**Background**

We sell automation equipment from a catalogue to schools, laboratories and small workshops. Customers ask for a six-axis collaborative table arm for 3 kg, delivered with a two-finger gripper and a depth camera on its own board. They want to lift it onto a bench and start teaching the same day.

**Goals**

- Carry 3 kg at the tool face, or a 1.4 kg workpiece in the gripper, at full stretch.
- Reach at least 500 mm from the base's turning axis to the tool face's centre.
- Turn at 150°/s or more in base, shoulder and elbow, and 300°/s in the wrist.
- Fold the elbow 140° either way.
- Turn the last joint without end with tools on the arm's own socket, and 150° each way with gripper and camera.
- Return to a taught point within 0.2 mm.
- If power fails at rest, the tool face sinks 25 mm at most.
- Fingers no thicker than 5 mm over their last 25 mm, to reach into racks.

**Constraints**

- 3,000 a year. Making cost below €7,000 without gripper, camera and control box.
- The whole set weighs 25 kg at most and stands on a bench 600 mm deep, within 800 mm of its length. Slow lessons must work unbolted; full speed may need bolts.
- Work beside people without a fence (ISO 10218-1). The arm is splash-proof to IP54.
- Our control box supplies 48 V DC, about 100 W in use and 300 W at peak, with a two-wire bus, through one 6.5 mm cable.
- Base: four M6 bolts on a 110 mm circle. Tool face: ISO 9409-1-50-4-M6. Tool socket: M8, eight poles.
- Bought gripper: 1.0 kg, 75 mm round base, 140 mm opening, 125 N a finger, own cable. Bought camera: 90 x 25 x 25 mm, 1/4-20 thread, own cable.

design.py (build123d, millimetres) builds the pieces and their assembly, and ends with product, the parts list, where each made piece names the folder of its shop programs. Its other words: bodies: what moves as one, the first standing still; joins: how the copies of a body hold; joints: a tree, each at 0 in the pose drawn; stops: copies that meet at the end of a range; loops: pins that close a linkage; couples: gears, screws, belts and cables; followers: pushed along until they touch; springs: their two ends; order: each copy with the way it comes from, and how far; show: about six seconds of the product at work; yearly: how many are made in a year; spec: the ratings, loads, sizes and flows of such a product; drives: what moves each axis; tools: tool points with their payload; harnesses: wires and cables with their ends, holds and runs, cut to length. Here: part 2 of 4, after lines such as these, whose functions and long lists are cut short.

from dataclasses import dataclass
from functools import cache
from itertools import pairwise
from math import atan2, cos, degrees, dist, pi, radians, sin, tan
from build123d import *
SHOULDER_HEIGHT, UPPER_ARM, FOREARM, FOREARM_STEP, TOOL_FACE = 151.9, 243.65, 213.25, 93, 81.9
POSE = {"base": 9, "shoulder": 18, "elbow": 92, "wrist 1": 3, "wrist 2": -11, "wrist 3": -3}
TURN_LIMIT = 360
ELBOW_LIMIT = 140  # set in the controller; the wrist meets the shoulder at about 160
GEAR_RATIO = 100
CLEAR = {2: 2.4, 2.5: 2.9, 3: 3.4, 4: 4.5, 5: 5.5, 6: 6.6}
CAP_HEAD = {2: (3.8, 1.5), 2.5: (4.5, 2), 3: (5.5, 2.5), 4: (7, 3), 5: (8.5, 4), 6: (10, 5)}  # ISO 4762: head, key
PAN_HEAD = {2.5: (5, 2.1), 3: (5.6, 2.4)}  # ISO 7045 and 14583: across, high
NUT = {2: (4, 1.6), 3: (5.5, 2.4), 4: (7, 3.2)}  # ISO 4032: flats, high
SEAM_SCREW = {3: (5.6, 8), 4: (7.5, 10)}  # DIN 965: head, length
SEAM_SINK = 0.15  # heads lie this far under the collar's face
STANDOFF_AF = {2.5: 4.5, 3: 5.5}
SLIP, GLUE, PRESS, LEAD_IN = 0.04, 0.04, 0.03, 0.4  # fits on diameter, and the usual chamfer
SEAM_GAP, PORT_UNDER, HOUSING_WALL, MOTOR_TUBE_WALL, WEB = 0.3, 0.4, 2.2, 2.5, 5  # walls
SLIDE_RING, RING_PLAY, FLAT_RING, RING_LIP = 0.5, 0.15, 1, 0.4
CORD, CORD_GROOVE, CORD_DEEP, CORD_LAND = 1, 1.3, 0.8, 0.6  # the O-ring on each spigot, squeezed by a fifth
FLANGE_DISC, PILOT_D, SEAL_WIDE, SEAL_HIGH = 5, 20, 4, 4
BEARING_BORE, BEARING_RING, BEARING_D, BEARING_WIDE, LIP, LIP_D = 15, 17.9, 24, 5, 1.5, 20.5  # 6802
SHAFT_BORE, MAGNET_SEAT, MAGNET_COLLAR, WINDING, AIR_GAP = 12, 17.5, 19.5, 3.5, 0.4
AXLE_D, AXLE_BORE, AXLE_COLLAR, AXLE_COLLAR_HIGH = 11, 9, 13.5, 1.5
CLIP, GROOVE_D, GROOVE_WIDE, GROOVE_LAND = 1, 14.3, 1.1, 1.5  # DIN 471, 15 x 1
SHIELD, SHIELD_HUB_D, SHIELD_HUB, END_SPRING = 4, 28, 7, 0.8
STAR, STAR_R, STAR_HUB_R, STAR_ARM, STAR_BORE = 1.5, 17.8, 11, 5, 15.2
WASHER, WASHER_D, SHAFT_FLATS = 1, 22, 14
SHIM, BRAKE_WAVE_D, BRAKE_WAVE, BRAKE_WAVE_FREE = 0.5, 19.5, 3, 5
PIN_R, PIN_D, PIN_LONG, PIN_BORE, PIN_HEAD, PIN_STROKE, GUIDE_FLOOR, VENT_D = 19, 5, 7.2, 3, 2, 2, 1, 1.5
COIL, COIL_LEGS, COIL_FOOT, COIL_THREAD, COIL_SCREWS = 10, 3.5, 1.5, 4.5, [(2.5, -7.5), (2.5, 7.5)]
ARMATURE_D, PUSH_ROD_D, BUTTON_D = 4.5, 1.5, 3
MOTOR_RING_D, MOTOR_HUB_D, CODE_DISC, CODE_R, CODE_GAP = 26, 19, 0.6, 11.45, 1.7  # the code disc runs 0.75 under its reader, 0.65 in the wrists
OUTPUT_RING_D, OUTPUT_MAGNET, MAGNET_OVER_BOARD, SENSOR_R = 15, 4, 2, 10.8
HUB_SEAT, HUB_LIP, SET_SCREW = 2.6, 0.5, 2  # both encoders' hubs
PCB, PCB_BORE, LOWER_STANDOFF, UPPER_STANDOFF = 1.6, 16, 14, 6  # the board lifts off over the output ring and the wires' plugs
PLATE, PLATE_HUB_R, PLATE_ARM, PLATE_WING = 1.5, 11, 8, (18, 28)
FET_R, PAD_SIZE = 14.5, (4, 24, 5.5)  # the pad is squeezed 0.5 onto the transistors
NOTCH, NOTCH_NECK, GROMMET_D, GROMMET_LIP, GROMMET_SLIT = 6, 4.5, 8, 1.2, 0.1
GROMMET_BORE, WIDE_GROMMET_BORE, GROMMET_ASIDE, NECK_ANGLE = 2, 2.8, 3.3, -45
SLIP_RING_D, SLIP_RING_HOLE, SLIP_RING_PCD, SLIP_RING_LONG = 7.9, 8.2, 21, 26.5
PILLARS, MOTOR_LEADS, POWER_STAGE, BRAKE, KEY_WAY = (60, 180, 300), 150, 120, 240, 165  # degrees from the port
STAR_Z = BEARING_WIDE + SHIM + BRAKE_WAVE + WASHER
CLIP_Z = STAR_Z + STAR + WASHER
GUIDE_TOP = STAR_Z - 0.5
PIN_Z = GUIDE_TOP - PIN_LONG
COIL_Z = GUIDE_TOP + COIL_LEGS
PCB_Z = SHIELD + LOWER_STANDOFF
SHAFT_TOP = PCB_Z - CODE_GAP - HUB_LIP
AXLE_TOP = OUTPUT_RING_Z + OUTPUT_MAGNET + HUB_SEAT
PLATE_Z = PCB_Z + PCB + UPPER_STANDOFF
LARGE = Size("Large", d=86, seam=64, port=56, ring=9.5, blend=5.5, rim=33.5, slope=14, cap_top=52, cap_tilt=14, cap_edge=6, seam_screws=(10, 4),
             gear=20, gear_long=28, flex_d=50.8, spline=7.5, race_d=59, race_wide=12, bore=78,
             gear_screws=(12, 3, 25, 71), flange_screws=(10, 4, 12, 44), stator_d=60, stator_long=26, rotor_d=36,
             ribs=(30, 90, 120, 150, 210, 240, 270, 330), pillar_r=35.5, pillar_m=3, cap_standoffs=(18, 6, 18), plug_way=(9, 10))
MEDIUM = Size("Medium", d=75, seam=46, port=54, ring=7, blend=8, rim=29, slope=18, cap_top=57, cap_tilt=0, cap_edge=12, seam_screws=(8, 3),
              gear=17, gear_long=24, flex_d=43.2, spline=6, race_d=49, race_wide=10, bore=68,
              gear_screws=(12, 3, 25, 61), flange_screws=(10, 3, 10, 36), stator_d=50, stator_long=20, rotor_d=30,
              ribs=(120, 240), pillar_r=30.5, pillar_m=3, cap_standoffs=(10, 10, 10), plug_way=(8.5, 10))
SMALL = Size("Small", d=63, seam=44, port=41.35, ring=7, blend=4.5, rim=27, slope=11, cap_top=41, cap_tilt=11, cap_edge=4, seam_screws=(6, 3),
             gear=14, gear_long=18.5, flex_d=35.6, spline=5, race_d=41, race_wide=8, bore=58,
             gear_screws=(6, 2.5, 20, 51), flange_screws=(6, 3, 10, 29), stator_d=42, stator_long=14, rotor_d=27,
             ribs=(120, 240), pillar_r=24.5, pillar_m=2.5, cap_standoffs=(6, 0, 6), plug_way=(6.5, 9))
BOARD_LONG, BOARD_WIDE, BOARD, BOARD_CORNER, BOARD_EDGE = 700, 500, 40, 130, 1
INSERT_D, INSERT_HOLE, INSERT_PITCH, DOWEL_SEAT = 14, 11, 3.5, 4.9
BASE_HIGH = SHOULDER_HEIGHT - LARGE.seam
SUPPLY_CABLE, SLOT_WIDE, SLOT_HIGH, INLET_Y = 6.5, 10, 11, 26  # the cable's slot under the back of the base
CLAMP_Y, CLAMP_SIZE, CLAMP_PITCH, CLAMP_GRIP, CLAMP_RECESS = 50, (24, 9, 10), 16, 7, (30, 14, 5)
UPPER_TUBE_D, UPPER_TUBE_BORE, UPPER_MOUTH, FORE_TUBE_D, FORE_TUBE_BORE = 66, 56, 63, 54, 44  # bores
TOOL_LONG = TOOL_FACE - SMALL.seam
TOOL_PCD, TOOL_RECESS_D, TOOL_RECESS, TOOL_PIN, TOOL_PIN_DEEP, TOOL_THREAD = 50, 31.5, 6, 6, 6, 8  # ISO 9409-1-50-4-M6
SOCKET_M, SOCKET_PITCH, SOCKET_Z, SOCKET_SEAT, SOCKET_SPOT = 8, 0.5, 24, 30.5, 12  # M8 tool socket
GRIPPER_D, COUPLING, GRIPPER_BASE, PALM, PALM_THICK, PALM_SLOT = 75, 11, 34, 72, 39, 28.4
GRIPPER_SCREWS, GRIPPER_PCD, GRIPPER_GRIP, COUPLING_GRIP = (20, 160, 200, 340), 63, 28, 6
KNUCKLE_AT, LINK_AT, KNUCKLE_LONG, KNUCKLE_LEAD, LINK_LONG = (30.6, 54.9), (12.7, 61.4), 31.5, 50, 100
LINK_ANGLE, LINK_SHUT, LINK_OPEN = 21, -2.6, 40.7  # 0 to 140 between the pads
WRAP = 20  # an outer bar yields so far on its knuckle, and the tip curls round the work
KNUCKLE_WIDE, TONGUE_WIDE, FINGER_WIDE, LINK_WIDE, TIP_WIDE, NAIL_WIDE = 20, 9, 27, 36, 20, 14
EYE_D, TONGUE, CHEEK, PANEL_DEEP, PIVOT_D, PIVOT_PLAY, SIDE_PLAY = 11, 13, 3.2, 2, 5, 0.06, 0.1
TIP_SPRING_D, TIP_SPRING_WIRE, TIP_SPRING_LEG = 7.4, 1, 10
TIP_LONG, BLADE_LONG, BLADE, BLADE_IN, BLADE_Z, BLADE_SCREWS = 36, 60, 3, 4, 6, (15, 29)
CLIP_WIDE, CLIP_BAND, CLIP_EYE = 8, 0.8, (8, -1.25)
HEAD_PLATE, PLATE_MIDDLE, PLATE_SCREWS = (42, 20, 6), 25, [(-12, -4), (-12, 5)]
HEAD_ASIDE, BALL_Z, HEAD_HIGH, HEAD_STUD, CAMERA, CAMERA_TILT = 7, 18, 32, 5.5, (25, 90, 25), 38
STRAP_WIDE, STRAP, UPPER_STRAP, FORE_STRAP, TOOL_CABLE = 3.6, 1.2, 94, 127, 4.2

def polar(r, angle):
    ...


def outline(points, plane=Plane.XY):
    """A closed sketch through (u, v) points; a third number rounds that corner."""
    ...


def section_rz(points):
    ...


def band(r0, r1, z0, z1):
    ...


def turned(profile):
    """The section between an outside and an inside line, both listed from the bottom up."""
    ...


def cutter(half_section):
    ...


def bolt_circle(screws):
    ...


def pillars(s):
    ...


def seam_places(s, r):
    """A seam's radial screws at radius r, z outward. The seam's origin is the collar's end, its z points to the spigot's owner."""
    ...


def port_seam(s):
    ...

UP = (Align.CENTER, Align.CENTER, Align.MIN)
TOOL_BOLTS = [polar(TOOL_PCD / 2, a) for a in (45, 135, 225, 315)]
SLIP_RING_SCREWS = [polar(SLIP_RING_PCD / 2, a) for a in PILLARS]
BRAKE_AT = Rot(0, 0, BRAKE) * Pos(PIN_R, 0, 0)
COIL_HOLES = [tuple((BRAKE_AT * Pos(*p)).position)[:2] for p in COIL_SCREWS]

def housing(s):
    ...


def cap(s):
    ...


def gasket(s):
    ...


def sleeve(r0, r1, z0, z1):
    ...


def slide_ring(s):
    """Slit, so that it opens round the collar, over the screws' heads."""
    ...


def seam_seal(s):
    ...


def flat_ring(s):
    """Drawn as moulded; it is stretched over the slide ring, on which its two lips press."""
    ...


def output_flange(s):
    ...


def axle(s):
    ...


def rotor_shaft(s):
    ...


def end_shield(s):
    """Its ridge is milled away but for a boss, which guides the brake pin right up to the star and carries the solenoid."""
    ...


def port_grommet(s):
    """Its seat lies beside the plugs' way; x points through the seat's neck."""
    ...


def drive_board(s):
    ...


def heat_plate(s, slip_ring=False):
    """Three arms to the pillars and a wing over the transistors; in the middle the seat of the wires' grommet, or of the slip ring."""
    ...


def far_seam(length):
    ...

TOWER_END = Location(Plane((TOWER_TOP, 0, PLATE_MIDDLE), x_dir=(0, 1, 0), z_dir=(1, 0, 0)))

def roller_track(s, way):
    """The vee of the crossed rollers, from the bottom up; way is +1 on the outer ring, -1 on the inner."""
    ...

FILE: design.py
def bearing_case(s):
    """The crossed roller bearing's outer ring with its rollers; it is also the gear's case."""
    _, m, length, _ = s.gear_screws
    r, race, low, top = (s.bore - SLIP) / 2, s.race_d / 2 + 0.015, s.gear_z + 0.5, s.web_z - s.spline
    with BuildPart() as part:
        revolve(turned(([(r, low), (r, top)], [(race, low), *roller_track(s, 1), (race, top)])), Axis.Z)
        with Locations(*[Pos(x, y, low) * Rot(180, 0, 0) for x, y in bolt_circle(s.gear_screws)]):
            CounterBoreHole(m / 2 + 0.15, CAP_HEAD[m][0] / 2 + 0.15, s.web_z + WEB - length - low)
    return part.part


def output_ring(s):
    race, pilot, top = s.race_d / 2 - 0.015, PILOT_D / 2, s.gear_z + 0.5 + s.race_wide
    with BuildPart() as part:
        revolve(turned(([(race, s.gear_z), *roller_track(s, -1), (race, top)], [(pilot + 0.5, s.gear_z), (pilot, s.gear_z + 0.5), (pilot, top)])), Axis.Z)
        with Locations(*[(x, y, top) for x, y in bolt_circle(s.flange_screws)]):
            Hole(s.flange_screws[1] / 2)
    return part.part


def circular_spline(s):
    r, teeth, low = (s.bore - SLIP) / 2, s.flex_d / 2 + 0.3, s.web_z - s.spline
    with BuildPart() as part:
        revolve(section_rz([(teeth, low), (r, low), (r, s.web_z - 0.5), (r - 0.5, s.web_z), (teeth, s.web_z)]), Axis.Z)
        with Locations(*[(x, y, s.web_z) for x, y in bolt_circle(s.gear_screws)]):
            Hole(s.gear_screws[1] / 2 + 0.15)
    return part.part


def flexspline(s):
    r, low, top, hole = s.flex_d / 2, s.gear_z + 0.5 + s.race_wide, s.web_z - 0.5, PILOT_D / 2 - 1
    with BuildPart() as part:
        revolve(section_rz([(hole, low), (r - 2, low), (r - 2, low + 1), (r, low + 1, 1), (r, top), (r - 0.5, top), (r - 0.5, low + 1.5, 0.5),
                            (r - 2, low + 1.5), (r - 2, low + 2.5), (hole, low + 2.5)]), Axis.Z)
    return part.part


def wave_generator(s):
    """Its hub seats on the front bearing's inner ring. The cam and its thin ball bearing are drawn round."""
    r, bore, hub, top, seat = s.flex_d / 2 - 0.55, BEARING_BORE / 2 - 0.01, BEARING_RING / 2 - 0.1, s.cam_z + s.spline, s.web_z + LIP
    with BuildPart() as part:
        revolve(section_rz([(bore, s.cam_z), (r - 0.3, s.cam_z), (r, s.cam_z + 0.3), (r, top), (hub, top), (hub, seat), (bore + 0.3, seat), (bore, seat - 0.3)]), Axis.Z)
        for z in (s.cam_z, top - 1):
            revolve(band(r - 3, r - 1, z, z + 1), Axis.Z, mode=Mode.SUBTRACT)
    return part.part


def stator(s):
    """Laminated stack, potted winding heads, and the lug from which the three leads rise."""
    r, bore, low, top = (s.stator_d - GLUE) / 2, s.rotor_d / 2 + AIR_GAP, s.stator_z, s.stator_z + s.stator_long
    with BuildPart() as part:
        revolve(band(bore, r, low + WINDING, top - WINDING), Axis.Z)
        revolve(section_rz([(bore + 0.6, low, 1.2), (r - 2, low, 1.2), (r - 2, top, 0.6), (bore + 0.6, top, 1.2)]), Axis.Z)
        with Locations(Rot(0, 0, MOTOR_LEADS) * Pos(r - 3, 0, top - WINDING + 0.3)):
            Box(s.pillar_r + 4.5 - r, NOTCH - 0.6, 2.2, align=(Align.MIN, Align.CENTER, Align.MIN))
    return part.part


def rotor(s):
    bore, low, top = MAGNET_SEAT / 2, s.stator_z + WINDING - 0.5, s.stator_z + s.stator_long - WINDING + 0.5
    with BuildPart() as part:
        revolve(section_rz([(bore + 0.5, low), (s.rotor_d / 2, low), (s.rotor_d / 2, top), (bore, top), (bore, low + 0.5)]), Axis.Z)
    return part.part


def seal(s):
    r, land, low = s.bore / 2, s.bore / 2 - SEAL_WIDE, s.mouth + 0.5
    with BuildPart() as part:
        revolve(section_rz([(land + 0.6, low), (r, low), (r, low + SEAL_HIGH), (r - 1.2, low + SEAL_HIGH), (r - 1.2, low + 1.2), (land + 1.5, low + 1.2),
                            (land + 1, low + 3.2), (land - 0.1, low + 3), (land - 0.1, low + 2.5)]), Axis.Z)
    return part.part


def ball_track(play=0.0):
    """The row of balls, as one ring."""
    r, z = BEARING_RING / 2 + play, BEARING_WIDE / 2
    return section_rz([(r + 1, z - 1), (r + 1, z + 1), (r, z + 1), (r - 0.7, z + 0.4), (r - 0.7, z - 0.4), (r, z - 1)])


@cache
def make_bearing_inner_ring():
    r0, r1 = BEARING_BORE / 2, BEARING_RING / 2
    with BuildPart() as part:
        revolve(section_rz([(r0 + 0.3, 0), (r1, 0), (r1, BEARING_WIDE), (r0 + 0.3, BEARING_WIDE), (r0, BEARING_WIDE - 0.3), (r0, 0.3)]), Axis.Z)
        revolve(ball_track(), Axis.Z, mode=Mode.SUBTRACT)
    return part.part


@cache
def make_bearing_outer_ring():
    with BuildPart() as part:
        revolve(band(BEARING_RING / 2 + 0.02, BEARING_D / 2, 0, BEARING_WIDE), Axis.Z)
        chamfer(part.edges().filter_by(GeomType.CIRCLE).group_by(SortBy.RADIUS)[-1], 0.3)
        revolve(ball_track(0.02), Axis.Z)
        for z in (0, BEARING_WIDE - 0.3):
            revolve(band(BEARING_RING / 2, BEARING_D / 2 - 1.4, z, z + 0.3), Axis.Z, mode=Mode.SUBTRACT)
    return part.part


@cache
def make_bearing_wave_spring():
    """Drawn flat, at its working height."""
    return sleeve(LIP_D / 2 + 0.2, BEARING_D / 2 - 0.4, 0, END_SPRING)


def brake_wave_spring():
    """Drawn flat, at its working height."""
    return sleeve(STAR_BORE / 2, BRAKE_WAVE_D / 2, 0, BRAKE_WAVE)


@cache
def make_brake_shim():
    return sleeve(BEARING_BORE / 2 + 0.05, BRAKE_WAVE_D / 2, 0, SHIM)


@cache
def make_locking_ring():
    with BuildPart() as part:
        with BuildSketch():
            with Locations((-0.4, 0)):
                Circle(GROOVE_D / 2 + 1.9)
            with Locations((9, 0)):
                RectangleRounded(3.6, 8, 1.4)
            Circle(GROOVE_D / 2, mode=Mode.SUBTRACT)
            with Locations((9, 0)):
                Rectangle(6, 1.4, mode=Mode.SUBTRACT)
            with Locations((9, -2.3), (9, 2.3)):
                Circle(0.85, mode=Mode.SUBTRACT)
        extrude(amount=CLIP)
    return part.part


@cache
def make_brake_solenoid():
    """An open frame on two feet that bridges the pin; z = 0 is the top of the end shield's boss. Its conical pole is drawn flat"""
    low, top = COIL_LEGS, COIL_LEGS + COIL
    with BuildPart() as part:
        with Locations((0, 0, low)):
            Box(COIL, COIL, COIL, align=UP)
        fillet(part.edges().filter_by(Axis.Z).group_by(Axis.X)[0], 2)
        for side in (-1, 1):
            leg, toe = side * (COIL / 2 - 1), side * COIL
            extrude(outline([(leg, 0), (toe, 0), (toe, COIL_FOOT), (leg + side, COIL_FOOT), (leg + side, low), (leg, low)], Plane.YZ), amount=COIL / 2)
        revolve(plunger_section(0.03, low + 1, top - 1), Axis.Z, mode=Mode.SUBTRACT)
        with Locations(*COIL_SCREWS):
            Hole(CLEAR[2] / 2)
    return part.part


def plunger_section(play, low, high):
    rod, armature, button = (d / 2 + play for d in (PUSH_ROD_D, ARMATURE_D, BUTTON_D))
    top = COIL_LEGS + COIL + 0.5
    return section_rz([(0, 0), (rod, 0), (rod, low), (armature, low), (armature, high), (button, high), (button, top), (0, top)])


@cache
def make_solenoid_plunger():
    """Drawn pulled in, the brake released. Its rod only bears on the pin's head, and takes no side load; its other end is the button that a finger pushes."""
    with BuildPart() as part:
        revolve(plunger_section(0, COIL_LEGS + 1, COIL_LEGS + COIL - 1 - PIN_STROKE), Axis.Z)
    return part.part


def set_screw_at(across):
    """The set screw of an encoder's hub, with its point on a shaft of that width."""
    return Pos(across / 2 + SET_SCREW, 0, -HUB_SEAT / 2) * Rot(0, 90, 0)


def encoder_ring(bore, lip_bore, outside):
    """z = 0 is the shaft's end, on which the hub's lip seats."""
    with BuildPart() as part:
        revolve(turned((outside, [(bore / 2, outside[0][1]), (bore / 2, 0), (lip_bore / 2, 0), (lip_bore / 2, HUB_LIP)])), Axis.Z)
        with Locations(Pos(0, 0, -HUB_SEAT / 2) * Rot(0, 90, 0)):
            Cylinder(SET_SCREW / 2, outside[0][0] + 1, align=UP, mode=Mode.SUBTRACT)
    return part.part


@cache
def make_motor_encoder_ring():
    """An optical code disc: it has no field that could reach the output encoder's sensor."""
    hub, disc, under = MOTOR_HUB_D / 2, MOTOR_RING_D / 2, HUB_LIP - CODE_DISC
    return encoder_ring(BEARING_BORE + SLIP, SHAFT_BORE + 0.5, [(hub, -HUB_SEAT), (hub, under), (disc, under), (disc, HUB_LIP)])


@cache
def make_output_encoder_ring():
    return encoder_ring(AXLE_D, AXLE_BORE + 0.5, [(OUTPUT_RING_D / 2, -HUB_SEAT - OUTPUT_MAGNET), (OUTPUT_RING_D / 2, HUB_LIP)])


@cache
def make_thermal_pad():
    with BuildPart() as part:
        Box(*PAD_SIZE, align=(Align.CENTER, Align.CENTER, Align.MAX))
    return part.part


def grommet(bore):
    """The four wires are pressed in sideways through its slit, and its bore grips them; z = 0 is the middle of its groove."""
    r, lip = GROMMET_D / 2, PCB / 2 + GROMMET_LIP
    with BuildPart() as part:
        revolve(section_rz([(bore / 2, -lip), (r, -lip, 0.8), (r, lip, 0.8), (bore / 2, lip)]), Axis.Z)
        revolve(band(NOTCH / 2, r, -PCB / 2, PCB / 2), Axis.Z, mode=Mode.SUBTRACT)
        Box(GROMMET_D, GROMMET_SLIT, GROMMET_D, align=(Align.MIN, Align.CENTER, Align.CENTER), mode=Mode.SUBTRACT)
    return part.part


@cache
def make_grommet():
    return grommet(GROMMET_BORE)


@cache
def make_wide_grommet():
    return grommet(WIDE_GROMMET_BORE)


@cache
def make_axle_bush():
    """Keeps the twisting wires off the axle's steel mouth, which is z = 0."""
    r, bore, flange = AXLE_BORE / 2 + 0.04, AXLE_BORE / 2 - 1, AXLE_COLLAR / 2
    with BuildPart() as part:
        revolve(section_rz([(bore, -1, 1.5), (flange, -1), (flange, 0), (r, 0), (r, 5.5), (r - 0.3, 6), (bore, 6, 0.5)]), Axis.Z)
    return part.part


@cache
def make_slip_ring_stator():
    """z = 0 is the top of its plate; the capsule hangs inside the axle."""
    with BuildPart() as part:
        revolve(section_rz([(0, 0), (SLIP_RING_D / 2, 0), (SLIP_RING_D / 2, -20), (2.03, -20), (2.03, -4), (0, -4)]), Axis.Z)
        with BuildSketch():
            Circle(SLIP_RING_D / 2 + 2.5)
            with PolarLocations(SLIP_RING_PCD / 4, len(PILLARS), PILLARS[0]):
                SlotCenterToCenter(SLIP_RING_PCD / 2, 5)
        extrude(amount=1)
        with Locations(*SLIP_RING_SCREWS):
            Hole(CLEAR[2] / 2)
    return part.part


@cache
def make_slip_ring_rotor():
    return sleeve(0, 2, -SLIP_RING_LONG, -4.5)


@cache
def make_slip_ring_sleeve():
    """Squeezed between the rotor and the axle's bore, it turns the rotor and lets the capsule be drawn out."""
    return sleeve(2, AXLE_BORE / 2 + 0.25, -SLIP_RING_LONG, 5 - SLIP_RING_LONG)


@cache
def make_tool_socket():
    """M8, eight poles, IEC 61076-2-104."""
    with BuildPart() as part:
        revolve(band(0, SOCKET_M / 2, -5.5, 9), Axis.Z)
        with BuildSketch():
            RegularPolygon(5, 6, major_radius=False)
        extrude(amount=2.5)
        with BuildSketch(Plane.XY.offset(9)):
            Circle(2.9)
            with Locations((0, 0), *[polar(1.9, k * 360 / 7) for k in range(7)]):
                Circle(0.3, mode=Mode.SUBTRACT)
        extrude(amount=-5, mode=Mode.SUBTRACT)
    return part.part


@cache
def make_socket_cap():
    """z = 0 is the socket's seat."""
    with BuildPart() as part:
        revolve(section_rz([(SOCKET_M / 2, 3.5), (5, 3.5), (5, 11.5, 2.5), (0, 11.5), (0, 9), (SOCKET_M / 2, 9)]), Axis.Z)
    return part.part


@cache
def make_cable_clamp():
    """Its two halves are drawn as one."""
    long, wide, high = CLAMP_SIZE
    with BuildPart() as part:
        Box(long, wide, high, align=UP)
        fillet(part.edges().filter_by(Axis.Z), 3)
        with Locations((0, 0, high / 2)):
            Cylinder(SUPPLY_CABLE / 2 - 0.3, wide, rotation=(90, 0, 0), mode=Mode.SUBTRACT)
        with Locations((0, 0, high)), GridLocations(CLAMP_PITCH, 0, 2, 1):
            CounterBoreHole(CLEAR[3] / 2, 3, high - CLAMP_GRIP)
    return part.part


@cache
def make_wire_seal():
    """z = 0 is the base's floor. Its five holes are drawn as one."""
    r = SLOT_WIDE / 2 + 0.4
    with BuildPart() as part:
        revolve(section_rz([(2.4, -3), (r - 0.6, -3), (r, -2), (r, 0), (r + 1, 0), (r + 1, 1.5), (2.4, 1.5)]), Axis.Z)
    return part.part


# ================================================================ bought: fasteners
def shank(m, length):
    return [(m / 2, 0.12 * m - length), (0.38 * m, -length), (0, -length)]


def screw(m, length, head, key, deep, cross=False):
    """head: its half section, from the axis at the top down to the shank. A Torx recess is drawn as a hexagon."""
    with BuildPart() as part:
        revolve(section_rz(head + shank(m, length)), Axis.Z)
        with BuildSketch(Plane.XY.offset(head[0][1])):
            if cross:
                Rectangle(key, key / 4)
                Rectangle(key / 4, key)
            else:
                RegularPolygon(key / 2, 6, major_radius=False)
        extrude(amount=-deep, mode=Mode.SUBTRACT)
    return part.part


def socket_screw(m, length, high=None):
    (across, key), high = CAP_HEAD[m], high or m
    return screw(m, length, [(0, high), (across / 2 - 0.1 * m, high), (across / 2, high - 0.1 * m), (across / 2, 0), (m / 2, 0)], key, 0.55 * high)


def pan_screw(m, length, cross=True):
    across, high = PAN_HEAD[m]
    return screw(m, length, [(0, high), (across / 2, high, 0.55 * high), (across / 2, 0), (m / 2, 0)], m if cross else 0.75 * m, 0.55 * high, cross)


def seam_screw(m):
    across, length = SEAM_SCREW[m]
    return screw(m, length, [(0, 0), (across / 2, 0), (m / 2, (m - across) / 2)], 0.65 * m, 0.45 * m)


@cache
def make_set_screw_m2x2():
    return screw(SET_SCREW, SET_SCREW, [(0, 0), (SET_SCREW / 2, 0)], 0.9, 0.8)


@cache
def make_board_insert():
    """Tapped right through: the base's bolt goes in from above, and a bench's bolt can from below."""
    with BuildPart() as part:
        Cylinder(INSERT_D / 2, BOARD, align=UP)
        chamfer(part.edges().filter_by(GeomType.CIRCLE), (INSERT_D - INSERT_HOLE) / 2)
        Hole(3)
    return part.part


def stud(length):
    return SHIELD + 6 if length == LOWER_STANDOFF else 6


def standoff(m, length):
    """Male below z = 0, female at the top."""
    with BuildPart() as part:
        with BuildSketch():
            RegularPolygon(STANDOFF_AF[m] / 2, 6, major_radius=False, rotation=30)
        extrude(amount=length)
        revolve(section_rz([(0, 0), (m / 2, 0), *shank(m, stud(length))]), Axis.Z)
        with Locations((0, 0, length)):
            Hole(m / 2, 5.2)
    return part.part


def nut(m, insert=0.0):
    """insert: the height of a lock nut's nylon ring."""
    flats, high = NUT[m]
    with BuildPart() as part:
        with BuildSketch():
            RegularPolygon(flats / 2, 6, major_radius=False)
        extrude(amount=high)
        if insert:
            with Locations((0, 0, high)):
                Cone(0.47 * flats, 0.4 * flats, insert, align=UP)
        Hole(m / 2)
    return part.part


def dowel(d, length):
    with BuildPart() as part:
        Cylinder(d / 2, length, align=UP)
        chamfer(part.edges().filter_by(GeomType.CIRCLE), 0.5)
    return part.part


@cache
def make_cable_clip():
    """A P-clip; z = 0 is its seat, and the cable runs along x beside the screw."""
    r = TOOL_CABLE / 2
    with BuildPart() as part:
        with BuildSketch(Plane.YZ):
            add(outline([(-CLIP_WIDE / 2, 0), (CLIP_EYE[0], 0), (CLIP_EYE[0], 2 * CLIP_BAND), (-CLIP_WIDE / 2, 2 * CLIP_BAND)]))
            with Locations(CLIP_EYE):
                Circle(r + CLIP_BAND)
                Circle(r, mode=Mode.SUBTRACT)
        extrude(amount=CLIP_WIDE / 2, both=True)
        Hole(CLEAR[3] / 2)
    return part.part


def strap(d):
    """A cable tie round a tube and the two tool cables, which lie on its +x side."""
    with BuildPart() as part:
        for grow, mode in ((STRAP, Mode.ADD), (0, Mode.SUBTRACT)):
            r, over = d / 2 + grow, d / 2 + TOOL_CABLE + grow
            with BuildSketch():
                Circle(r)
                add(outline([polar(r, -35), (over, -TOOL_CABLE - grow / 3, 2 + grow), (over, TOOL_CABLE + grow / 3, 2 + grow), polar(r, 35)]))
                if grow:
                    with Locations((0, -r - 1)):
                        Rectangle(5, 4)
            extrude(amount=STRAP_WIDE / 2, both=True, mode=mode)
    return part.part


@cache
def make_wrist_strap():
    """A cable tie round a flat ring; the tool cables run along it, and smaller ties lash them to it."""
    r = SMALL.collar_r + SLIDE_RING + FLAT_RING
    with BuildPart() as part:
        with BuildSketch():
            Circle(r + STRAP)
            with PolarLocations(r + STRAP, 1, 50):
                Rectangle(4, 5)
            Circle(r, mode=Mode.SUBTRACT)
        extrude(amount=STRAP_WIDE / 2, both=True)
    return part.part


# ================================================================ bought: gripper and camera
TIP_AT = (LINK_AT[0] + LINK_LONG * sin(radians(LINK_ANGLE)), LINK_AT[1] + LINK_LONG * cos(radians(LINK_ANGLE)))
FINGER_AT = tuple(a + b for a, b in zip(KNUCKLE_AT, polar(KNUCKLE_LONG, 90 - LINK_ANGLE - KNUCKLE_LEAD)))
FINGER_END = (TIP_AT[0] + KNUCKLE_AT[0] - LINK_AT[0], TIP_AT[1] + KNUCKLE_AT[1] - LINK_AT[1])
FINGER_LONG, FINGER_ANGLE = dist(FINGER_AT, FINGER_END), degrees(atan2(FINGER_END[0] - FINGER_AT[0], FINGER_END[1] - FINGER_AT[1]))
LINK_FORK = LINK_WIDE / 2 - CHEEK
GRIPPER_HOLES = [polar(GRIPPER_PCD / 2, a) for a in GRIPPER_SCREWS]


def bar(a, b, wide):
    """A round-ended link in the fingers' plane."""
    with BuildSketch(Plane.YZ) as link:
        SlotCenterPoint(((a[0] + b[0]) / 2, (a[1] + b[1]) / 2), b, wide)
    return link.sketch


def discs(d, *places):
    with BuildSketch(Plane.YZ) as rounds:
        with Locations(*places):
            Circle(d / 2)
    return rounds.sketch


def on_link(pivot, angle, *points):
    """Points (along, outward[, radius]) of a link that leans out by that angle, in the fingers' plane."""
    c, s = polar(1, angle)
    return [(pivot[0] + u * s + w * c, pivot[1] + u * c - w * s, *radius) for u, w, *radius in points]


def window(pivot, angle, start, end, wide, out=0.0):
    """A round-cornered sketch on a link's broad side, so far outward of its pivots; it faces outward."""
    (middle,), (c, s) = on_link(pivot, angle, ((start + end) / 2, out)), polar(1, angle)
    with BuildSketch(Plane((0, *middle), x_dir=(0, s, c), z_dir=(0, c, -s))) as cut:
        RectangleRounded(end - start, wide, 2)
    return cut.sketch


SPRING_ON_LINK, SPRING_ON_TIP = on_link(TIP_AT, LINK_ANGLE, (-TIP_SPRING_LEG, 0), (0, TIP_SPRING_LEG))


@cache
def make_gripper_coupling():
    """z = 0 is the tool face, ISO 9409-1-50-4-M6."""
    pilot = (TOOL_RECESS_D - SLIP) / 2
    with BuildPart() as part:
        revolve(section_rz([(0, -3), (pilot - 0.5, -3), (pilot, -2.5), (pilot, 0), (GRIPPER_D / 2, 0, 1), (GRIPPER_D / 2, COUPLING, 0.5), (0, COUPLING)]), Axis.Z)
        with Locations(Pos(0, GRIPPER_D / 2 - 1, COUPLING / 2) * Rot(-90, 0, 0)):
            Cone(4.5, 3.2, 10, align=UP)
            with GridLocations(18, 0, 2, 1):
                Hole(2, 3)
        with Locations(*[(x, y, COUPLING) for x, y in TOOL_BOLTS]):
            CounterBoreHole(CLEAR[6] / 2, 5.5, COUPLING - COUPLING_GRIP)
        with Locations(*[(x, y, COUPLING) for x, y in GRIPPER_HOLES]):
            Hole(2.5, 9)
        with Locations((0, -TOOL_PCD / 2)):
            Cylinder((TOOL_PIN + SLIP) / 2, 6.5, align=UP, mode=Mode.SUBTRACT)
    return part.part


@cache
def make_gripper_body():
    """Motor, worm and electronics lie in the round base; z = 0 is the coupling's face."""
    r = GRIPPER_D / 2
    with BuildPart() as part:
        revolve(section_rz([(0, 0), (r, 0, 0.5), (r, GRIPPER_BASE, 2), (0, GRIPPER_BASE)]), Axis.Z)
        extrude(outline([(-29, GRIPPER_BASE), (29, GRIPPER_BASE), (r, 46, 6), (r, 60, 6), (19, PALM, 6), (-19, PALM, 6), (-r, 60, 6), (-r, 46, 6)], Plane.YZ),
                amount=PALM_THICK / 2, both=True)
        with Locations((0, 0, GRIPPER_BASE + 1)):
            Box(PALM_SLOT, 2 * GRIPPER_D, PALM, align=UP, mode=Mode.SUBTRACT)
        # the inner links' ears swing in recesses of both cheeks, on lugs behind them
        lugs, seat = bar((-LINK_AT[0], LINK_AT[1]), LINK_AT, EYE_D + 5), LINK_FORK - SIDE_PLAY
        for face in (-1, 1):
            extrude(Pos(face * seat, 0, 0) * lugs, amount=-face * 4)
            for side in (-1, 1):
                for y, z in (on_link(LINK_AT, angle, (30, 0))[0] for angle in (LINK_SHUT, LINK_OPEN)):
                    extrude(Pos(face * seat, 0, 0) * bar((side * LINK_AT[0], LINK_AT[1]), (side * y, z), EYE_D + 2), amount=face * 6, mode=Mode.SUBTRACT)
        extrude(discs(PIVOT_D + PIVOT_PLAY, *[(side * y, z) for y, z in (KNUCKLE_AT, LINK_AT) for side in (-1, 1)]), amount=r, both=True, mode=Mode.SUBTRACT)
        with Locations(*[(x, y, GRIPPER_BASE) for x, y in GRIPPER_HOLES]):
            CounterBoreHole(CLEAR[5] / 2, 4.5, GRIPPER_BASE - GRIPPER_GRIP)
    return part.part


@cache
def make_gripper_knuckle():
    """The driven crank. Its tongue lies in the outer bar's fork, whose cheeks rock from one slope of its shoulders to the other."""
    eye, lean = EYE_D / 2, LINK_ANGLE + KNUCKLE_LEAD
    with BuildPart() as part:
        extrude(outline(on_link(KNUCKLE_AT, lean, (-7, -7, 6), (12, -5, 20), (KNUCKLE_LONG + 2, -12), (KNUCKLE_LONG, eye), (-7, 7, 6)), Plane.YZ), amount=KNUCKLE_WIDE / 2, both=True)
        for angle in (FINGER_ANGLE, FINGER_ANGLE + WRAP):
            extrude(window(FINGER_AT, angle, -20, 20, FINGER_WIDE, -eye), amount=20, mode=Mode.SUBTRACT)
        for end in (KNUCKLE_AT, *on_link(FINGER_AT, FINGER_ANGLE, (TONGUE - eye, 0))):
            extrude(bar(FINGER_AT, end, EYE_D - 1), amount=TONGUE_WIDE / 2, both=True)
        with BuildSketch(Plane.YZ):
            with Locations(KNUCKLE_AT):
                Circle(KNUCKLE_AT[0] - 0.3)
                Polygon((0, 0), polar(40, 165), polar(40, 195), align=None, mode=Mode.INTERSECT)
        extrude(amount=4, both=True)
        extrude(discs(9, KNUCKLE_AT), amount=PALM_SLOT / 2 - SIDE_PLAY, both=True)
        extrude(discs(PIVOT_D, KNUCKLE_AT), amount=PALM_THICK / 2, both=True)
        extrude(discs(PIVOT_D, FINGER_AT), amount=FINGER_WIDE, both=True, mode=Mode.SUBTRACT)
    return part.part

@cache
def make_gripper_finger():
    """The outer bar: forked at both ends, with a heel at the knuckle, a bevelled back and a hollowed inner side."""
    eye, long, lie = EYE_D / 2, FINGER_LONG, (FINGER_AT, FINGER_ANGLE)
    with BuildPart() as part:
        extrude(outline(on_link(*lie, (-eye, -eye, 1.5), (12, -eye, 6), (22, -2.5, 20), (long - 18, -2.5, 20), (long - 6, -eye, 6), (long + eye, -eye, 5),
                                (long + eye, eye, 5), (long / 2, eye + 1.5, 200), (-eye, eye, 5)), Plane.YZ), amount=FINGER_WIDE / 2, both=True)
        chamfer([edge for face in part.faces().filter_by(Axis.X) for edge in face.edges()], 1)
        extrude(window(*lie, -10, TONGUE + 1, TONGUE_WIDE + 2 * SIDE_PLAY), amount=EYE_D, both=True, mode=Mode.SUBTRACT)
        extrude(window(*lie, long - 12, long + 10, TIP_WIDE + 2 * SIDE_PLAY), amount=EYE_D, both=True, mode=Mode.SUBTRACT)
        extrude(window(*lie, 24, long - 20, FINGER_WIDE - 2 * CHEEK, PANEL_DEEP - 2.5), amount=-EYE_D, mode=Mode.SUBTRACT)
        extrude(discs(PIVOT_D + PIVOT_PLAY, FINGER_AT, FINGER_END), amount=FINGER_WIDE, both=True, mode=Mode.SUBTRACT)
    return part.part


@cache
def make_gripper_link():
    """The inner link, an H: two cheeks with an eye at each end, and a sunk web between them. Its belly meets the work in a wrapping grip."""
    eye, long, lie, belly, back = EYE_D / 2, LINK_LONG, (LINK_AT, LINK_ANGLE), -7.5, 3.5
    with BuildPart() as part:
        extrude(outline(on_link(*lie, (-eye, -eye, 5), (18, -eye, 20), (30, belly, 20), (long - 22, belly, 20), (long - 8, -eye, 20), (long + eye, -eye, 5), (long + eye, eye, 5),
                                (long - 5, eye, 6), (long - 15, back, 20), (15, back, 20), (5, eye, 6), (-eye, eye, 5)), Plane.YZ), amount=LINK_WIDE / 2, both=True)
        chamfer([edge for face in part.faces().filter_by(Axis.X) for edge in face.edges()], 0.8)
        for start, end in ((-10, 22), (long - 14, long + 10)):
            extrude(window(*lie, start, end, 2 * LINK_FORK), amount=EYE_D, both=True, mode=Mode.SUBTRACT)
        for start, end in ((26, 52), (56, long - 18)):
            extrude(window(*lie, start, end, 2 * LINK_FORK, back - 2 * PANEL_DEEP), amount=EYE_D, mode=Mode.SUBTRACT)
        extrude(window(*lie, 10, long, 2 * LINK_FORK, belly + PANEL_DEEP / 2), amount=-EYE_D, mode=Mode.SUBTRACT)
        extrude(discs(PIVOT_D, LINK_AT), amount=LINK_WIDE, both=True, mode=Mode.SUBTRACT)
        extrude(discs(PIVOT_D + PIVOT_PLAY, TIP_AT), amount=LINK_WIDE, both=True, mode=Mode.SUBTRACT)
        extrude(discs(TIP_SPRING_WIRE, SPRING_ON_LINK), amount=LINK_WIDE, mode=Mode.SUBTRACT)
    return part.part


@cache
def make_gripper_tip():
    """A three-cornered rocker on both links' pins, with a narrow nail for the finger plate."""
    y, z = TIP_AT
    with BuildPart() as part:
        extrude(bar(TIP_AT, FINGER_END, EYE_D - 1), amount=TIP_WIDE / 2, both=True)
        chamfer([edge for face in part.faces().filter_by(Axis.X) for edge in face.edges()], 0.5)
        extrude(outline([(y - BLADE_IN, z), FINGER_END, (FINGER_END[0] + 2, FINGER_END[1] + 4), (y + 3, z + 8, 5), (y + 3, z + TIP_LONG, 3), (y - BLADE_IN, z + TIP_LONG)], Plane.YZ),
                amount=NAIL_WIDE / 2, both=True)
        extrude(discs(PIVOT_D, TIP_AT, FINGER_END), amount=TIP_WIDE, both=True, mode=Mode.SUBTRACT)
        extrude(Pos(TIP_WIDE / 2, 0, 0) * discs(TIP_SPRING_WIRE, SPRING_ON_TIP), amount=-CHEEK, mode=Mode.SUBTRACT)
        with Locations(*[(0, y, z + along) for along in BLADE_SCREWS]):
            Cylinder(CLEAR[3] / 2, 20, rotation=(90, 0, 0), mode=Mode.SUBTRACT)
    return part.part


def pivot_pin(length):
    with BuildPart() as part:
        Cylinder(PIVOT_D / 2, length, rotation=(0, 90, 0))
        chamfer(part.edges().filter_by(GeomType.CIRCLE), 0.3)
    return part.part


@cache
def make_gripper_bar_pin():
    return pivot_pin(FINGER_WIDE + 1)


@cache
def make_gripper_link_pin():
    return pivot_pin(LINK_WIDE + 1)


@cache
def make_gripper_ear_pin():
    return pivot_pin(2 * CHEEK + 1)


@cache
def make_gripper_spring():
    """A torsion spring on the link's pin, wound up a quarter turn and hooked into link and tip. It keeps the outer bar on its stop, and so
    the pads parallel, until the work meets the link. Its coils are drawn as a ring."""
    wire, low, high = TIP_SPRING_WIRE, TIP_WIDE / 2 + 0.3, LINK_FORK - 0.3
    with BuildPart() as part:
        extrude(Pos(low, 0, 0) * discs(TIP_SPRING_D, TIP_AT), amount=high - low)
        for hook, x, out in ((SPRING_ON_TIP, low + wire, -1), (SPRING_ON_LINK, high - wire, 1)):
            extrude(Pos(x, 0, 0) * bar(TIP_AT, hook, 1.2 * wire), amount=out * wire)
            extrude(Pos(x, 0, 0) * discs(wire, hook), amount=out * (wire + 2.5))
        extrude(discs(TIP_SPRING_D - 2 * wire, TIP_AT), amount=LINK_WIDE, mode=Mode.SUBTRACT)
    return part.part


CAMERA_SEAT = Pos(0, 0, BALL_Z) * Rot(0, -CAMERA_TILT, 0) * Pos(0, 0, HEAD_HIGH - BALL_Z)


@cache
def make_ball_head():
    """A miniature ball head, locked: M6 stud below, 1/4-20 stud above."""
    with BuildPart() as part:
        revolve(section_rz([(0, BALL_Z + 2), (9, BALL_Z + 2, 3), (9, 0), (3, 0), *shank(6, HEAD_STUD)]), Axis.Z)
        with Locations((0, 0, BALL_Z)):
            Sphere(6)
        with Locations(CAMERA_SEAT):
            add(cutter(section_rz([(0, -12), (2.5, -12), (2.5, -3), (8, -3), (8, 0), (3.175, 0), (3.175, 4.5), (0, 4.5)])))
        with Locations(Pos(8, 0, 9) * Rot(0, 90, 0)):
            add(cutter(section_rz([(0, 0), (2, 0), (2, 5), (5.5, 5, 1), (5.5, 11, 1), (0, 11)])))
    return part.part


@cache
def make_depth_camera():
    """It stands on its tripod thread and looks along -x."""
    deep, wide, high = CAMERA
    with BuildPart() as part:
        extrude(bar(((high - wide) / 2, high / 2), ((wide - high) / 2, high / 2), high), amount=deep / 2, both=True)
        fillet(part.faces().sort_by(Axis.X)[-1].edges(), 4)
        with BuildSketch(Plane.YZ.offset(-deep / 2)):
            with Locations((0, high / 2)):
                SlotOverall(wide - 4, high - 4)
        extrude(amount=0.5, mode=Mode.SUBTRACT)
        with BuildSketch(Plane.YZ.offset(-deep / 2)):
            with Locations(*[(y, high / 2) for y in (-32.5, -17.5, 11, 32.5)]):
                Circle(4.5)
        extrude(amount=1.5, mode=Mode.SUBTRACT)
        with BuildSketch(Plane.XY.offset(high)):  # the row of vents along its top
            with Locations((3, 0)), GridLocations(0, 10, 1, 6):
                SlotOverall(8, 1.5, rotation=90)
        extrude(amount=-1, mode=Mode.SUBTRACT)
        Cylinder(3.175, 7, align=UP, mode=Mode.SUBTRACT)
        with Locations((4, wide / 2, high / 2)):
            Box(7, 4, 12, mode=Mode.SUBTRACT)
            Box(2.4, 17, 8.25, mode=Mode.SUBTRACT)  # USB-C
    return part.part


@cache
def make_usb_plug():
    """y = 0 is the socket's mouth."""
    with BuildPart() as part:
        with BuildSketch(Plane.XZ):
            RectangleRounded(6.5, 11.5, 2.5)
        extrude(amount=-20)
        with Locations((0, -3.25, 0)):
            Box(2.4, 6.5, 8.25)
        with Locations(Pos(0, 20, 0) * Rot(-90, 0, 0)):
            Cone(3.2, 2.6, 10, align=UP)
    return part.part


# ================================================================ the pieces that come in several sizes
@cache
def make_large_housing():
    return housing(LARGE)


@cache
def make_large_cap():
    return cap(LARGE)


@cache
def make_large_gasket():
    return gasket(LARGE)


@cache
def make_large_slide_ring():
    return slide_ring(LARGE)


@cache
def make_large_flat_ring():
    return flat_ring(LARGE)


@cache
def make_large_seam_seal():
    return seam_seal(LARGE)


@cache
def make_large_output_flange():
    return output_flange(LARGE)


@cache
def make_large_axle():
    return axle(LARGE)


@cache
def make_large_rotor_shaft():
    return rotor_shaft(LARGE)


@cache
def make_large_end_shield():
    return end_shield(LARGE)


@cache
def make_large_heat_plate():
    return heat_plate(LARGE)


@cache
def make_large_drive_board():
    return drive_board(LARGE)


@cache
def make_large_bearing_case():
    return bearing_case(LARGE)


@cache
def make_large_output_ring():
    return output_ring(LARGE)


@cache
def make_large_circular_spline():
    return circular_spline(LARGE)


@cache
def make_large_flexspline():
    return flexspline(LARGE)


@cache
def make_large_wave_generator():
    return wave_generator(LARGE)


@cache
def make_large_stator():
    return stator(LARGE)


@cache
def make_large_rotor():
    return rotor(LARGE)


@cache
def make_large_seal():
    return seal(LARGE)


@cache
def make_large_brake_wave_spring():
    return brake_wave_spring()


@cache
def make_medium_housing():
    return housing(MEDIUM)


@cache
def make_medium_cap():
    return cap(MEDIUM)


@cache
def make_medium_gasket():
    return gasket(MEDIUM)


@cache
def make_medium_slide_ring():
    return slide_ring(MEDIUM)


@cache
def make_medium_flat_ring():
    return flat_ring(MEDIUM)


@cache
def make_medium_seam_seal():
    return seam_seal(MEDIUM)


@cache
def make_medium_output_flange():
    return output_flange(MEDIUM)


@cache
def make_medium_axle():
    return axle(MEDIUM)


@cache
def make_medium_rotor_shaft():
    return rotor_shaft(MEDIUM)


@cache
def make_medium_end_shield():
    return end_shield(MEDIUM)


@cache
def make_medium_heat_plate():
    return heat_plate(MEDIUM)


@cache
def make_medium_drive_board():
    return drive_board(MEDIUM)


@cache
def make_medium_bearing_case():
    return bearing_case(MEDIUM)


@cache
def make_medium_output_ring():
    return output_ring(MEDIUM)


@cache
def make_medium_circular_spline():
    return circular_spline(MEDIUM)


@cache
def make_medium_flexspline():
    return flexspline(MEDIUM)


@cache
def make_medium_wave_generator():
    return wave_generator(MEDIUM)


@cache
def make_medium_stator():
    return stator(MEDIUM)


@cache
def make_medium_rotor():
    return rotor(MEDIUM)


@cache
def make_medium_seal():
    return seal(MEDIUM)


@cache
def make_medium_brake_wave_spring():
    return brake_wave_spring()


@cache
def make_small_housing():
    return housing(SMALL)


@cache
def make_small_cap():
    return cap(SMALL)


@cache
def make_small_gasket():
    return gasket(SMALL)


@cache
def make_small_slide_ring():
    return slide_ring(SMALL)


@cache
def make_small_flat_ring():
    return flat_ring(SMALL)


@cache
def make_small_seam_seal():
    return seam_seal(SMALL)


@cache
def make_small_output_flange():
    return output_flange(SMALL)


@cache
def make_small_axle():
    return axle(SMALL)


@cache
def make_small_rotor_shaft():
    return rotor_shaft(SMALL)


@cache
def make_small_end_shield():
    return end_shield(SMALL)


@cache
def make_small_heat_plate():
    return heat_plate(SMALL)


@cache
def make_small_drive_board():
    return drive_board(SMALL)


@cache
def make_small_bearing_case():
    return bearing_case(SMALL)


@cache
def make_small_output_ring():
    return output_ring(SMALL)


@cache
def make_small_circular_spline():
    return circular_spline(SMALL)


@cache
def make_small_flexspline():
    return flexspline(SMALL)


@cache
def make_small_wave_generator():
    return wave_generator(SMALL)


@cache
def make_small_stator():
    return stator(SMALL)


@cache
def make_small_rotor():
    return rotor(SMALL)


@cache
def make_small_seal():
    return seal(SMALL)


@cache
def make_small_brake_wave_spring():
    return brake_wave_spring()


@cache
def make_dowel_5x16():
    return dowel(5, 16)


@cache
def make_screw_m3x12():
    return socket_screw(3, 12)


@cache
def make_standoff_m3x6():
    return standoff(3, 6)


@cache
def make_standoff_m3x18():
    return standoff(3, 18)


@cache
def make_pan_screw_m3x5():
    return pan_screw(3, 5)


@cache
def make_pan_screw_m3x6():
    return pan_screw(3, 6)


@cache
def make_standoff_m3x40():
    return standoff(3, 40)


@cache
def make_screw_m6x30():
    return socket_screw(6, 30)


@cache
def make_lock_nut_m3():
    return nut(3, insert=1.5)


@cache
def make_nut_m3():
    return nut(3)


@cache
def make_screw_m3x16():
    return socket_screw(3, 16)


@cache
def make_standoff_m3x14():
    return standoff(3, 14)


@cache
def make_screw_m3x25():
    return socket_screw(3, 25)


@cache
def make_screw_m4x12():
    return socket_screw(4, 12)


@cache
def make_screw_m2x5():
    return socket_screw(2, 5)


@cache
def make_screw_m3x10():
    return socket_screw(3, 10)


@cache
def make_standoff_m3x10():
    return standoff(3, 10)


@cache
def make_standoff_m2_5x14():
    return standoff(2.5, 14)


@cache
def make_screw_m2_5x20():
    return socket_screw(2.5, 20)


@cache
def make_standoff_m2_5x6():
    return standoff(2.5, 6)


@cache
def make_nut_m2():
    return nut(2)


@cache
def make_pan_screw_m2_5x6():
    return pan_screw(2.5, 6)


@cache
def make_sealing_screw_m3x6():
    return pan_screw(3, 6, cross=False)


@cache
def make_sealing_screw_m2_5x6():
    return pan_screw(2.5, 6, cross=False)


@cache
def make_sealing_screw_m2_5x8():
    return pan_screw(2.5, 8, cross=False)


@cache
def make_dowel_6x12():
    return dowel(6, 12)


@cache
def make_screw_m4x20():
    return socket_screw(4, 20)


@cache
def make_lock_nut_m4():
    return nut(4, insert=1.8)


@cache
def make_screw_m5x35():
    return socket_screw(5, 35)


@cache
def make_pan_screw_m3x10():
    return pan_screw(3, 10)


@cache
def make_seam_screw_m3():
    return seam_screw(3)


@cache
def make_seam_screw_m4():
    return seam_screw(4)


@cache
def make_low_screw_m6x12():
    return socket_screw(6, 12, high=4)


@cache
def make_washer_m4():
    return sleeve(2.15, 4.5, 0, 0.8)


@cache
def make_washer_m3():
    return sleeve(1.6, 3.5, 0, 0.5)


@cache
def make_upper_arm_strap():
    return strap(UPPER_TUBE_D)


@cache
def make_forearm_strap():
    return strap(FORE_TUBE_D)


# ================================================================ the chain of frames
def next_module(frame, s, angle, then):
    """The module whose port is screwed to this one's output."""
    return frame * Pos(0, 0, -s.seam - then.port) * Rot(0, 0, 90 + angle) * Location(Plane((0, 0, 0), x_dir=(0, 0, 1), z_dir=(1, 0, 0)))


BASE = Pos(0, 0, BOARD)
J1 = BASE * Pos(0, 0, SHOULDER_HEIGHT) * Rot(0, 0, POSE["base"] - 90)
J2 = J1 * port_seam(LARGE) * Pos(0, 0, LARGE.seam) * Rot(0, 0, 180 - POSE["shoulder"])
J3 = J2 * Pos(UPPER_ARM, 0, 0) * Rot(0, 0, 180)
ELBOW = J2 * Pos(UPPER_ARM, 0, -FOREARM_STEP) * Rot(0, 0, -POSE["elbow"]) * Rot(180, 0, 0)
J4 = ELBOW * Pos(FOREARM, 0, 0) * Rot(0, 0, 180)
J5 = next_module(J4, SMALL, POSE["wrist 1"], SMALL)
J6 = next_module(J5, SMALL, POSE["wrist 2"], SMALL)
FLANGE = J6 * Pos(0, 0, -TOOL_FACE) * Rot(0, 0, POSE["wrist 3"] + 90)
TOOL = FLANGE * Rot(180, 0, 90)
GRIPPER = TOOL * Pos(0, 0, COUPLING)
HEAD = TOOL * TOWER_END * Pos(HEAD_ASIDE, 0, HEAD_PLATE[2]) * Rot(0, 0, -90)
USB = HEAD * CAMERA_SEAT * Pos(4, CAMERA[1] / 2 - 2, CAMERA[2] / 2)
BASE_SEAM, TOOL_SEAM, FLIP = BASE * Pos(0, 0, BASE_HIGH), FLANGE * Pos(0, 0, TOOL_LONG), Rot(180, 0, 0)


def point(frame, x=0.0, y=0.0, z=0.0):
    return [round(v, 4) for v in (frame * Pos(x, y, z)).position]


def way(frame, x=0.0, y=0.0, z=1.0):
    return [round(v, 7) for v in ((frame * Pos(x, y, z)).position - frame.position).normalized()]


# ================================================================ copies, joins and the order of assembly
PLACES, BODIES = {}, {"base": []}
JOINS, JOINTS, COUPLES, FOLLOWERS, DRIVES, STOPS, SPRINGS, LOOPS, ORDER, HARNESSES = [], [], [], [], [], [], [], [], [], []


def place(piece, body, *frames):
    """Sets copies of a piece on a body, and gives their names."""
    known = PLACES.setdefault(piece, [])
    names = [f"{piece}-{len(known) + k + 1}" for k in range(len(frames))]
    known.extend(frames)
    BODIES.setdefault(body, []).extend(names)
    return names


def step(names, frame, sign=1, travel=70):
    """These copies come in along the frame's z, from its + or - side."""
    return {"put": names, "from": way(frame, z=sign), "travel": travel}


def fit_seam_seal(s, seam, body):
    """The O-ring is rolled over the spigot into its groove."""
    return step(place(f"{s.name} seam seal", body, seam * Pos(0, 0, -CORD_LAND - CORD_GROOVE / 2)), seam, -1, 20)


# At the joint: the N m without end, the controller's peak, degrees a second. Then the motor's rated N m and A, and the N on the brake's washers.
# The gears pass two thirds of the motor's torque; they are rated 40, 24 and 7.8 N m, and bear 147, 108 and 54 for a moment.
# The brake's washers run dry (friction 0.35). Each stack is shimmed until a torque gauge on its star slips at 0.75, 0.4 or 0.16 N m,
# which is 112, 60 or 24 N m at the joint with the gear's loss
RATINGS = {
    LARGE: dict(rated=40, peak=56, speed=180, torque=0.6, amps=5, preload=115),
    MEDIUM: dict(rated=22, peak=28, speed=180, torque=0.33, amps=2.8, preload=60),
    SMALL: dict(rated=7.8, peak=12, speed=300, torque=0.13, amps=2.2, preload=25)}


def joint_module(name, s, frame, seam, case, output, sense, endless=False):
    """One joint, built aside. case and output: the links of its housing and of its flange; seam: the collar that takes the flange.
    Its screws and standoffs go in with thread locker. The wave generator is pressed on while the shaft's far end stands on an anvil, and the gear
    is then slid over it. Cap, heat plate and board come off with the joint in the arm (at wrist 3 the tool flange comes off first, to unplug the
    slip ring); with the two encoder hubs loosened, brake, flange, seal and gear come off too."""
    spin, clutch, brake, release, kind = f"{name} rotor", f"{name} clutch", f"{name} brake", f"{name} solenoid", s.name
    out, deck, m = seam * Pos(0, 0, s.seam), frame * Pos(0, 0, s.shield_z), s.pillar_m
    level = lambda z: deck * Pos(0, 0, z)
    posts = lambda z: [deck * Pos(x, y, z) for x, y in pillars(s)]
    bearing = lambda at: place("Bearing outer ring", case, at) + place("Bearing inner ring", spin, at)
    (_, gear_m, gear_long, _), (_, flange_m, flange_long, _) = s.gear_screws, s.flange_screws

    shell, coils = place(f"{kind} housing", case, frame), place(f"{kind} stator", case, frame)
    shaft, magnets = place(f"{kind} rotor shaft", spin, frame), place(f"{kind} rotor", spin, frame)
    front, rear = bearing(frame * Pos(0, 0, s.web_z + LIP)), bearing(deck)
    shield = place(f"{kind} end shield", case, deck)
    cam, flex = place(f"{kind} wave generator", spin, frame), place(f"{kind} flexspline", output, out)
    gear = place(f"{kind} circular spline", case, frame) + place(f"{kind} bearing case", case, frame) + place(f"{kind} output ring", output, out)
    lip, flange, hollow = place(f"{kind} seal", case, frame), place(f"{kind} output flange", output, seam), place(f"{kind} axle", output, seam)
    bush = place("Axle bush", output, seam * Pos(0, 0, -AXLE_COLLAR_HIGH))
    spring, pin = place("Brake spring", case, level(GUIDE_FLOOR) * BRAKE_AT), place("Brake pin", brake, level(PIN_Z) * BRAKE_AT)
    solenoid = place("Brake solenoid", case, level(GUIDE_TOP) * BRAKE_AT) + place("Solenoid plunger", release, level(GUIDE_TOP) * BRAKE_AT)
    clips = place("Locking ring", spin, frame * Pos(0, 0, s.cam_z - CLIP), level(CLIP_Z))
    washers, star = place("Friction washer", spin, level(STAR_Z - WASHER), level(STAR_Z + STAR)), place("Four arm star" if s is LARGE else "Brake star", clutch, level(STAR_Z) * Rot(0, 0, BRAKE))  # a gap over the pin
    shaft_end, axle_end = level(SHAFT_TOP), level(AXLE_TOP) * Rot(0, 0, KEY_WAY)
    fast, slow = place("Motor encoder ring", spin, shaft_end), place("Output encoder ring", output, axle_end)
    set_screw = lambda body, at: step(place("Set screw M2x2", body, at), at, travel=50)
    board = place(f"{kind} drive board", case, level(PCB_Z))
    plate = place("Slip ring plate" if endless else f"{kind} heat plate", case, level(PLATE_Z))
    pad = place("Thermal pad", case, level(PLATE_Z) * Rot(0, 0, POWER_STAGE) * Pos(FET_R, 0, 0))
    grips = {"port": level(PCB_Z + PCB / 2) * port_grommet(s), **({} if endless else {"axle": level(PLATE_Z + PLATE / 2)})}
    thick_wires = {"port": s is not SMALL or case == "forearm", "axle": s is not SMALL}
    grommets = [place("Wide grommet" if thick_wires[side] else "Grommet", case, at)[0] for side, at in grips.items()]

    above, below = (lambda names: step(names, frame, 1, 100)), (lambda names: step(names, frame, -1, 120))
    slip, on_plate = [], [{"put": grommets[1:], "from": way(frame, 1, 0, 0), "travel": 20}]
    if endless:
        slip = place("Slip ring stator", case, level(PLATE_Z + PLATE)) + place("Slip ring rotor", output, level(PLATE_Z + PLATE))
        driver = place("Slip ring sleeve", output, level(PLATE_Z + PLATE))
        on_plate = [above(slip), above(place("Screw M2x5", case, *[deck * Pos(x, y, PLATE_Z + PLATE + 1) for x, y in SLIP_RING_SCREWS])),
                    below(place("Nut M2", case, *[deck * Pos(x, y, PLATE_Z) * FLIP for x, y in SLIP_RING_SCREWS])), below(driver)]
        JOINS.extend([[*driver, slip[1], "press"], [*driver, *hollow, "press"]])
    steps = [
        {"put": shell}, above(front), above(coils), above(shaft), above(magnets), above(rear), below(cam), below(clips[:1]),
        above(place("Bearing wave spring", case, level(BEARING_WIDE))), above(shield),
        above(place(f"Standoff M{m}x{LOWER_STANDOFF}", case, *posts(SHIELD))),
        below(gear + flex),
        below(place(f"Screw M{gear_m}x{gear_long}", case, *[frame * Pos(x, y, s.web_z + WEB - gear_long) * FLIP for x, y in bolt_circle(s.gear_screws)])),
        below(lip), {"group": f"{name} flange", "steps": [{"put": flange}, below(hollow), below(bush), fit_seam_seal(s, seam, output)]}, below([f"@{name} flange"]),
        below(place(f"Screw M{flange_m}x{flange_long}", output, *[seam * Pos(x, y, 0) * FLIP for x, y in bolt_circle(s.flange_screws)])),
        above(spring), above(pin), above(place("Brake shim", spin, level(BEARING_WIDE))), above(place(f"{kind} brake wave spring", spin, level(BEARING_WIDE + SHIM))),
        above(washers[:1]), above(star), above(washers[1:]), above(clips[1:]),
        above(solenoid), above(place("Screw M2x5", case, *[deck * Pos(x, y, GUIDE_TOP + COIL_FOOT) for x, y in COIL_HOLES])),
        above(fast), set_screw(spin, shaft_end * set_screw_at(SHAFT_FLATS)),  # through the port's window
        {"group": f"{name} board", "steps": [{"put": board}, {"put": grommets[:1], "from": way(grips["port"], 1, 0, 0), "travel": 25}]}, above([f"@{name} board"]),
        above(place(f"Standoff M{m}x{UPPER_STANDOFF}", case, *posts(PCB_Z + PCB))), above(slow), set_screw(output, axle_end * set_screw_at(AXLE_D - SLIP)),
        {"group": f"{name} heat plate", "steps": [{"put": plate}, below(pad), *on_plate]}, above([f"@{name} heat plate"]),
        *[above(place(f"Standoff M{m}x{high}", case, at)) for high, at in zip(s.cap_standoffs, posts(PLATE_Z + PLATE)) if high]]
    JOINS.extend([*a, *b, how] for a, b, how in (
        (coils, shell, "glue"), (magnets, shaft, "glue"), (front[1:], shaft, "press"), (rear[1:], shaft, "press"), (front[:1], shell, "press"),
        (cam, shaft, "press"), (lip, shell, "press"), (hollow, flange, "press"), (pad, plate, "glue"), (bush, hollow, "press")))
    ORDER.append({"group": name, "steps": steps})

    carried = name in ("base", "shoulder")  # these two stand on their flanges, and their housings turn
    limit, axis = ELBOW_LIMIT if name == "elbow" else TURN_LIMIT, way(frame, z=sense)
    JOINTS.extend([
        {"name": name, "type": "hinge", "on": output if carried else case, "moves": case if carried else output, "at": point(frame, z=s.gear_z), "axis": axis,
         **({} if endless else {"range": [-limit - POSE[name], limit - POSE[name]]})},
        {"name": spin, "type": "hinge", "on": case, "moves": spin, "at": point(frame), "axis": axis},
        {"name": clutch, "type": "hinge", "on": spin, "moves": clutch, "at": point(level(STAR_Z)), "axis": axis, "holds_by": washers[:1] + star},
        *[{"name": body, "type": "slide", "on": case, "moves": body, "at": point(level(z) * BRAKE_AT), "axis": way(frame), "range": [0, PIN_STROKE]}
          for body, z in ((release, COIL_Z + COIL / 2), (brake, PIN_Z + PIN_LONG / 2))]])
    FOLLOWERS.append({"joint": brake, "between": pin + solenoid[1:], "toward": 1})
    COUPLES.append({"follows": spin, "drive": name, "ratio": GEAR_RATIO if carried else -GEAR_RATIO, "between": cam + flex, "unit": True})
    DRIVES.append({"joint": name, "by": coils + magnets, **{k: RATINGS[s][k] for k in ("rated", "peak", "speed")}, "brake": True})
    STOPS.extend({"joint": release, "at": at, "between": solenoid[::-1]} for at in (0, PIN_STROKE))
    SPRINGS.append({"copy": spring[0], "from": [case, point(level(GUIDE_FLOOR) * BRAKE_AT)], "to": [brake, point(level(GUIDE_TOP - PIN_HEAD) * BRAKE_AT)]})
    return dict(name=name, size=s, frame=frame, deck=deck, case=case, board=board[0], stator=coils[0], solenoid=solenoid[0], slip=slip,
                grips={side: {"by": one, "at": point(at), "along": way(at)} for one, (side, at) in zip(grommets, grips.items())})


def close_seam(s, seam, body):
    """The radial screws, then the slit slide ring opened over their heads."""
    for at in seam_places(s, s.collar_r - SEAM_SINK):
        ORDER.append(step(place(f"Seam screw M{s.seam_screws[1]}", body, seam * at), seam * at, travel=14))
    rings = place(f"{s.name} slide ring", body, seam) + place(f"{s.name} flat ring", body, seam)
    ORDER.extend({"put": [ring], "in_place": "opened"} for ring in rings)


def fit_tube(piece, body, seam, near, far, length):
    ORDER.extend([{"group": piece.lower(), "steps": [{"put": place(piece, body, seam)}, fit_seam_seal(near, seam, body), fit_seam_seal(far, seam * far_seam(length), body)]},
                  step([f"@{piece.lower()}"], seam)])
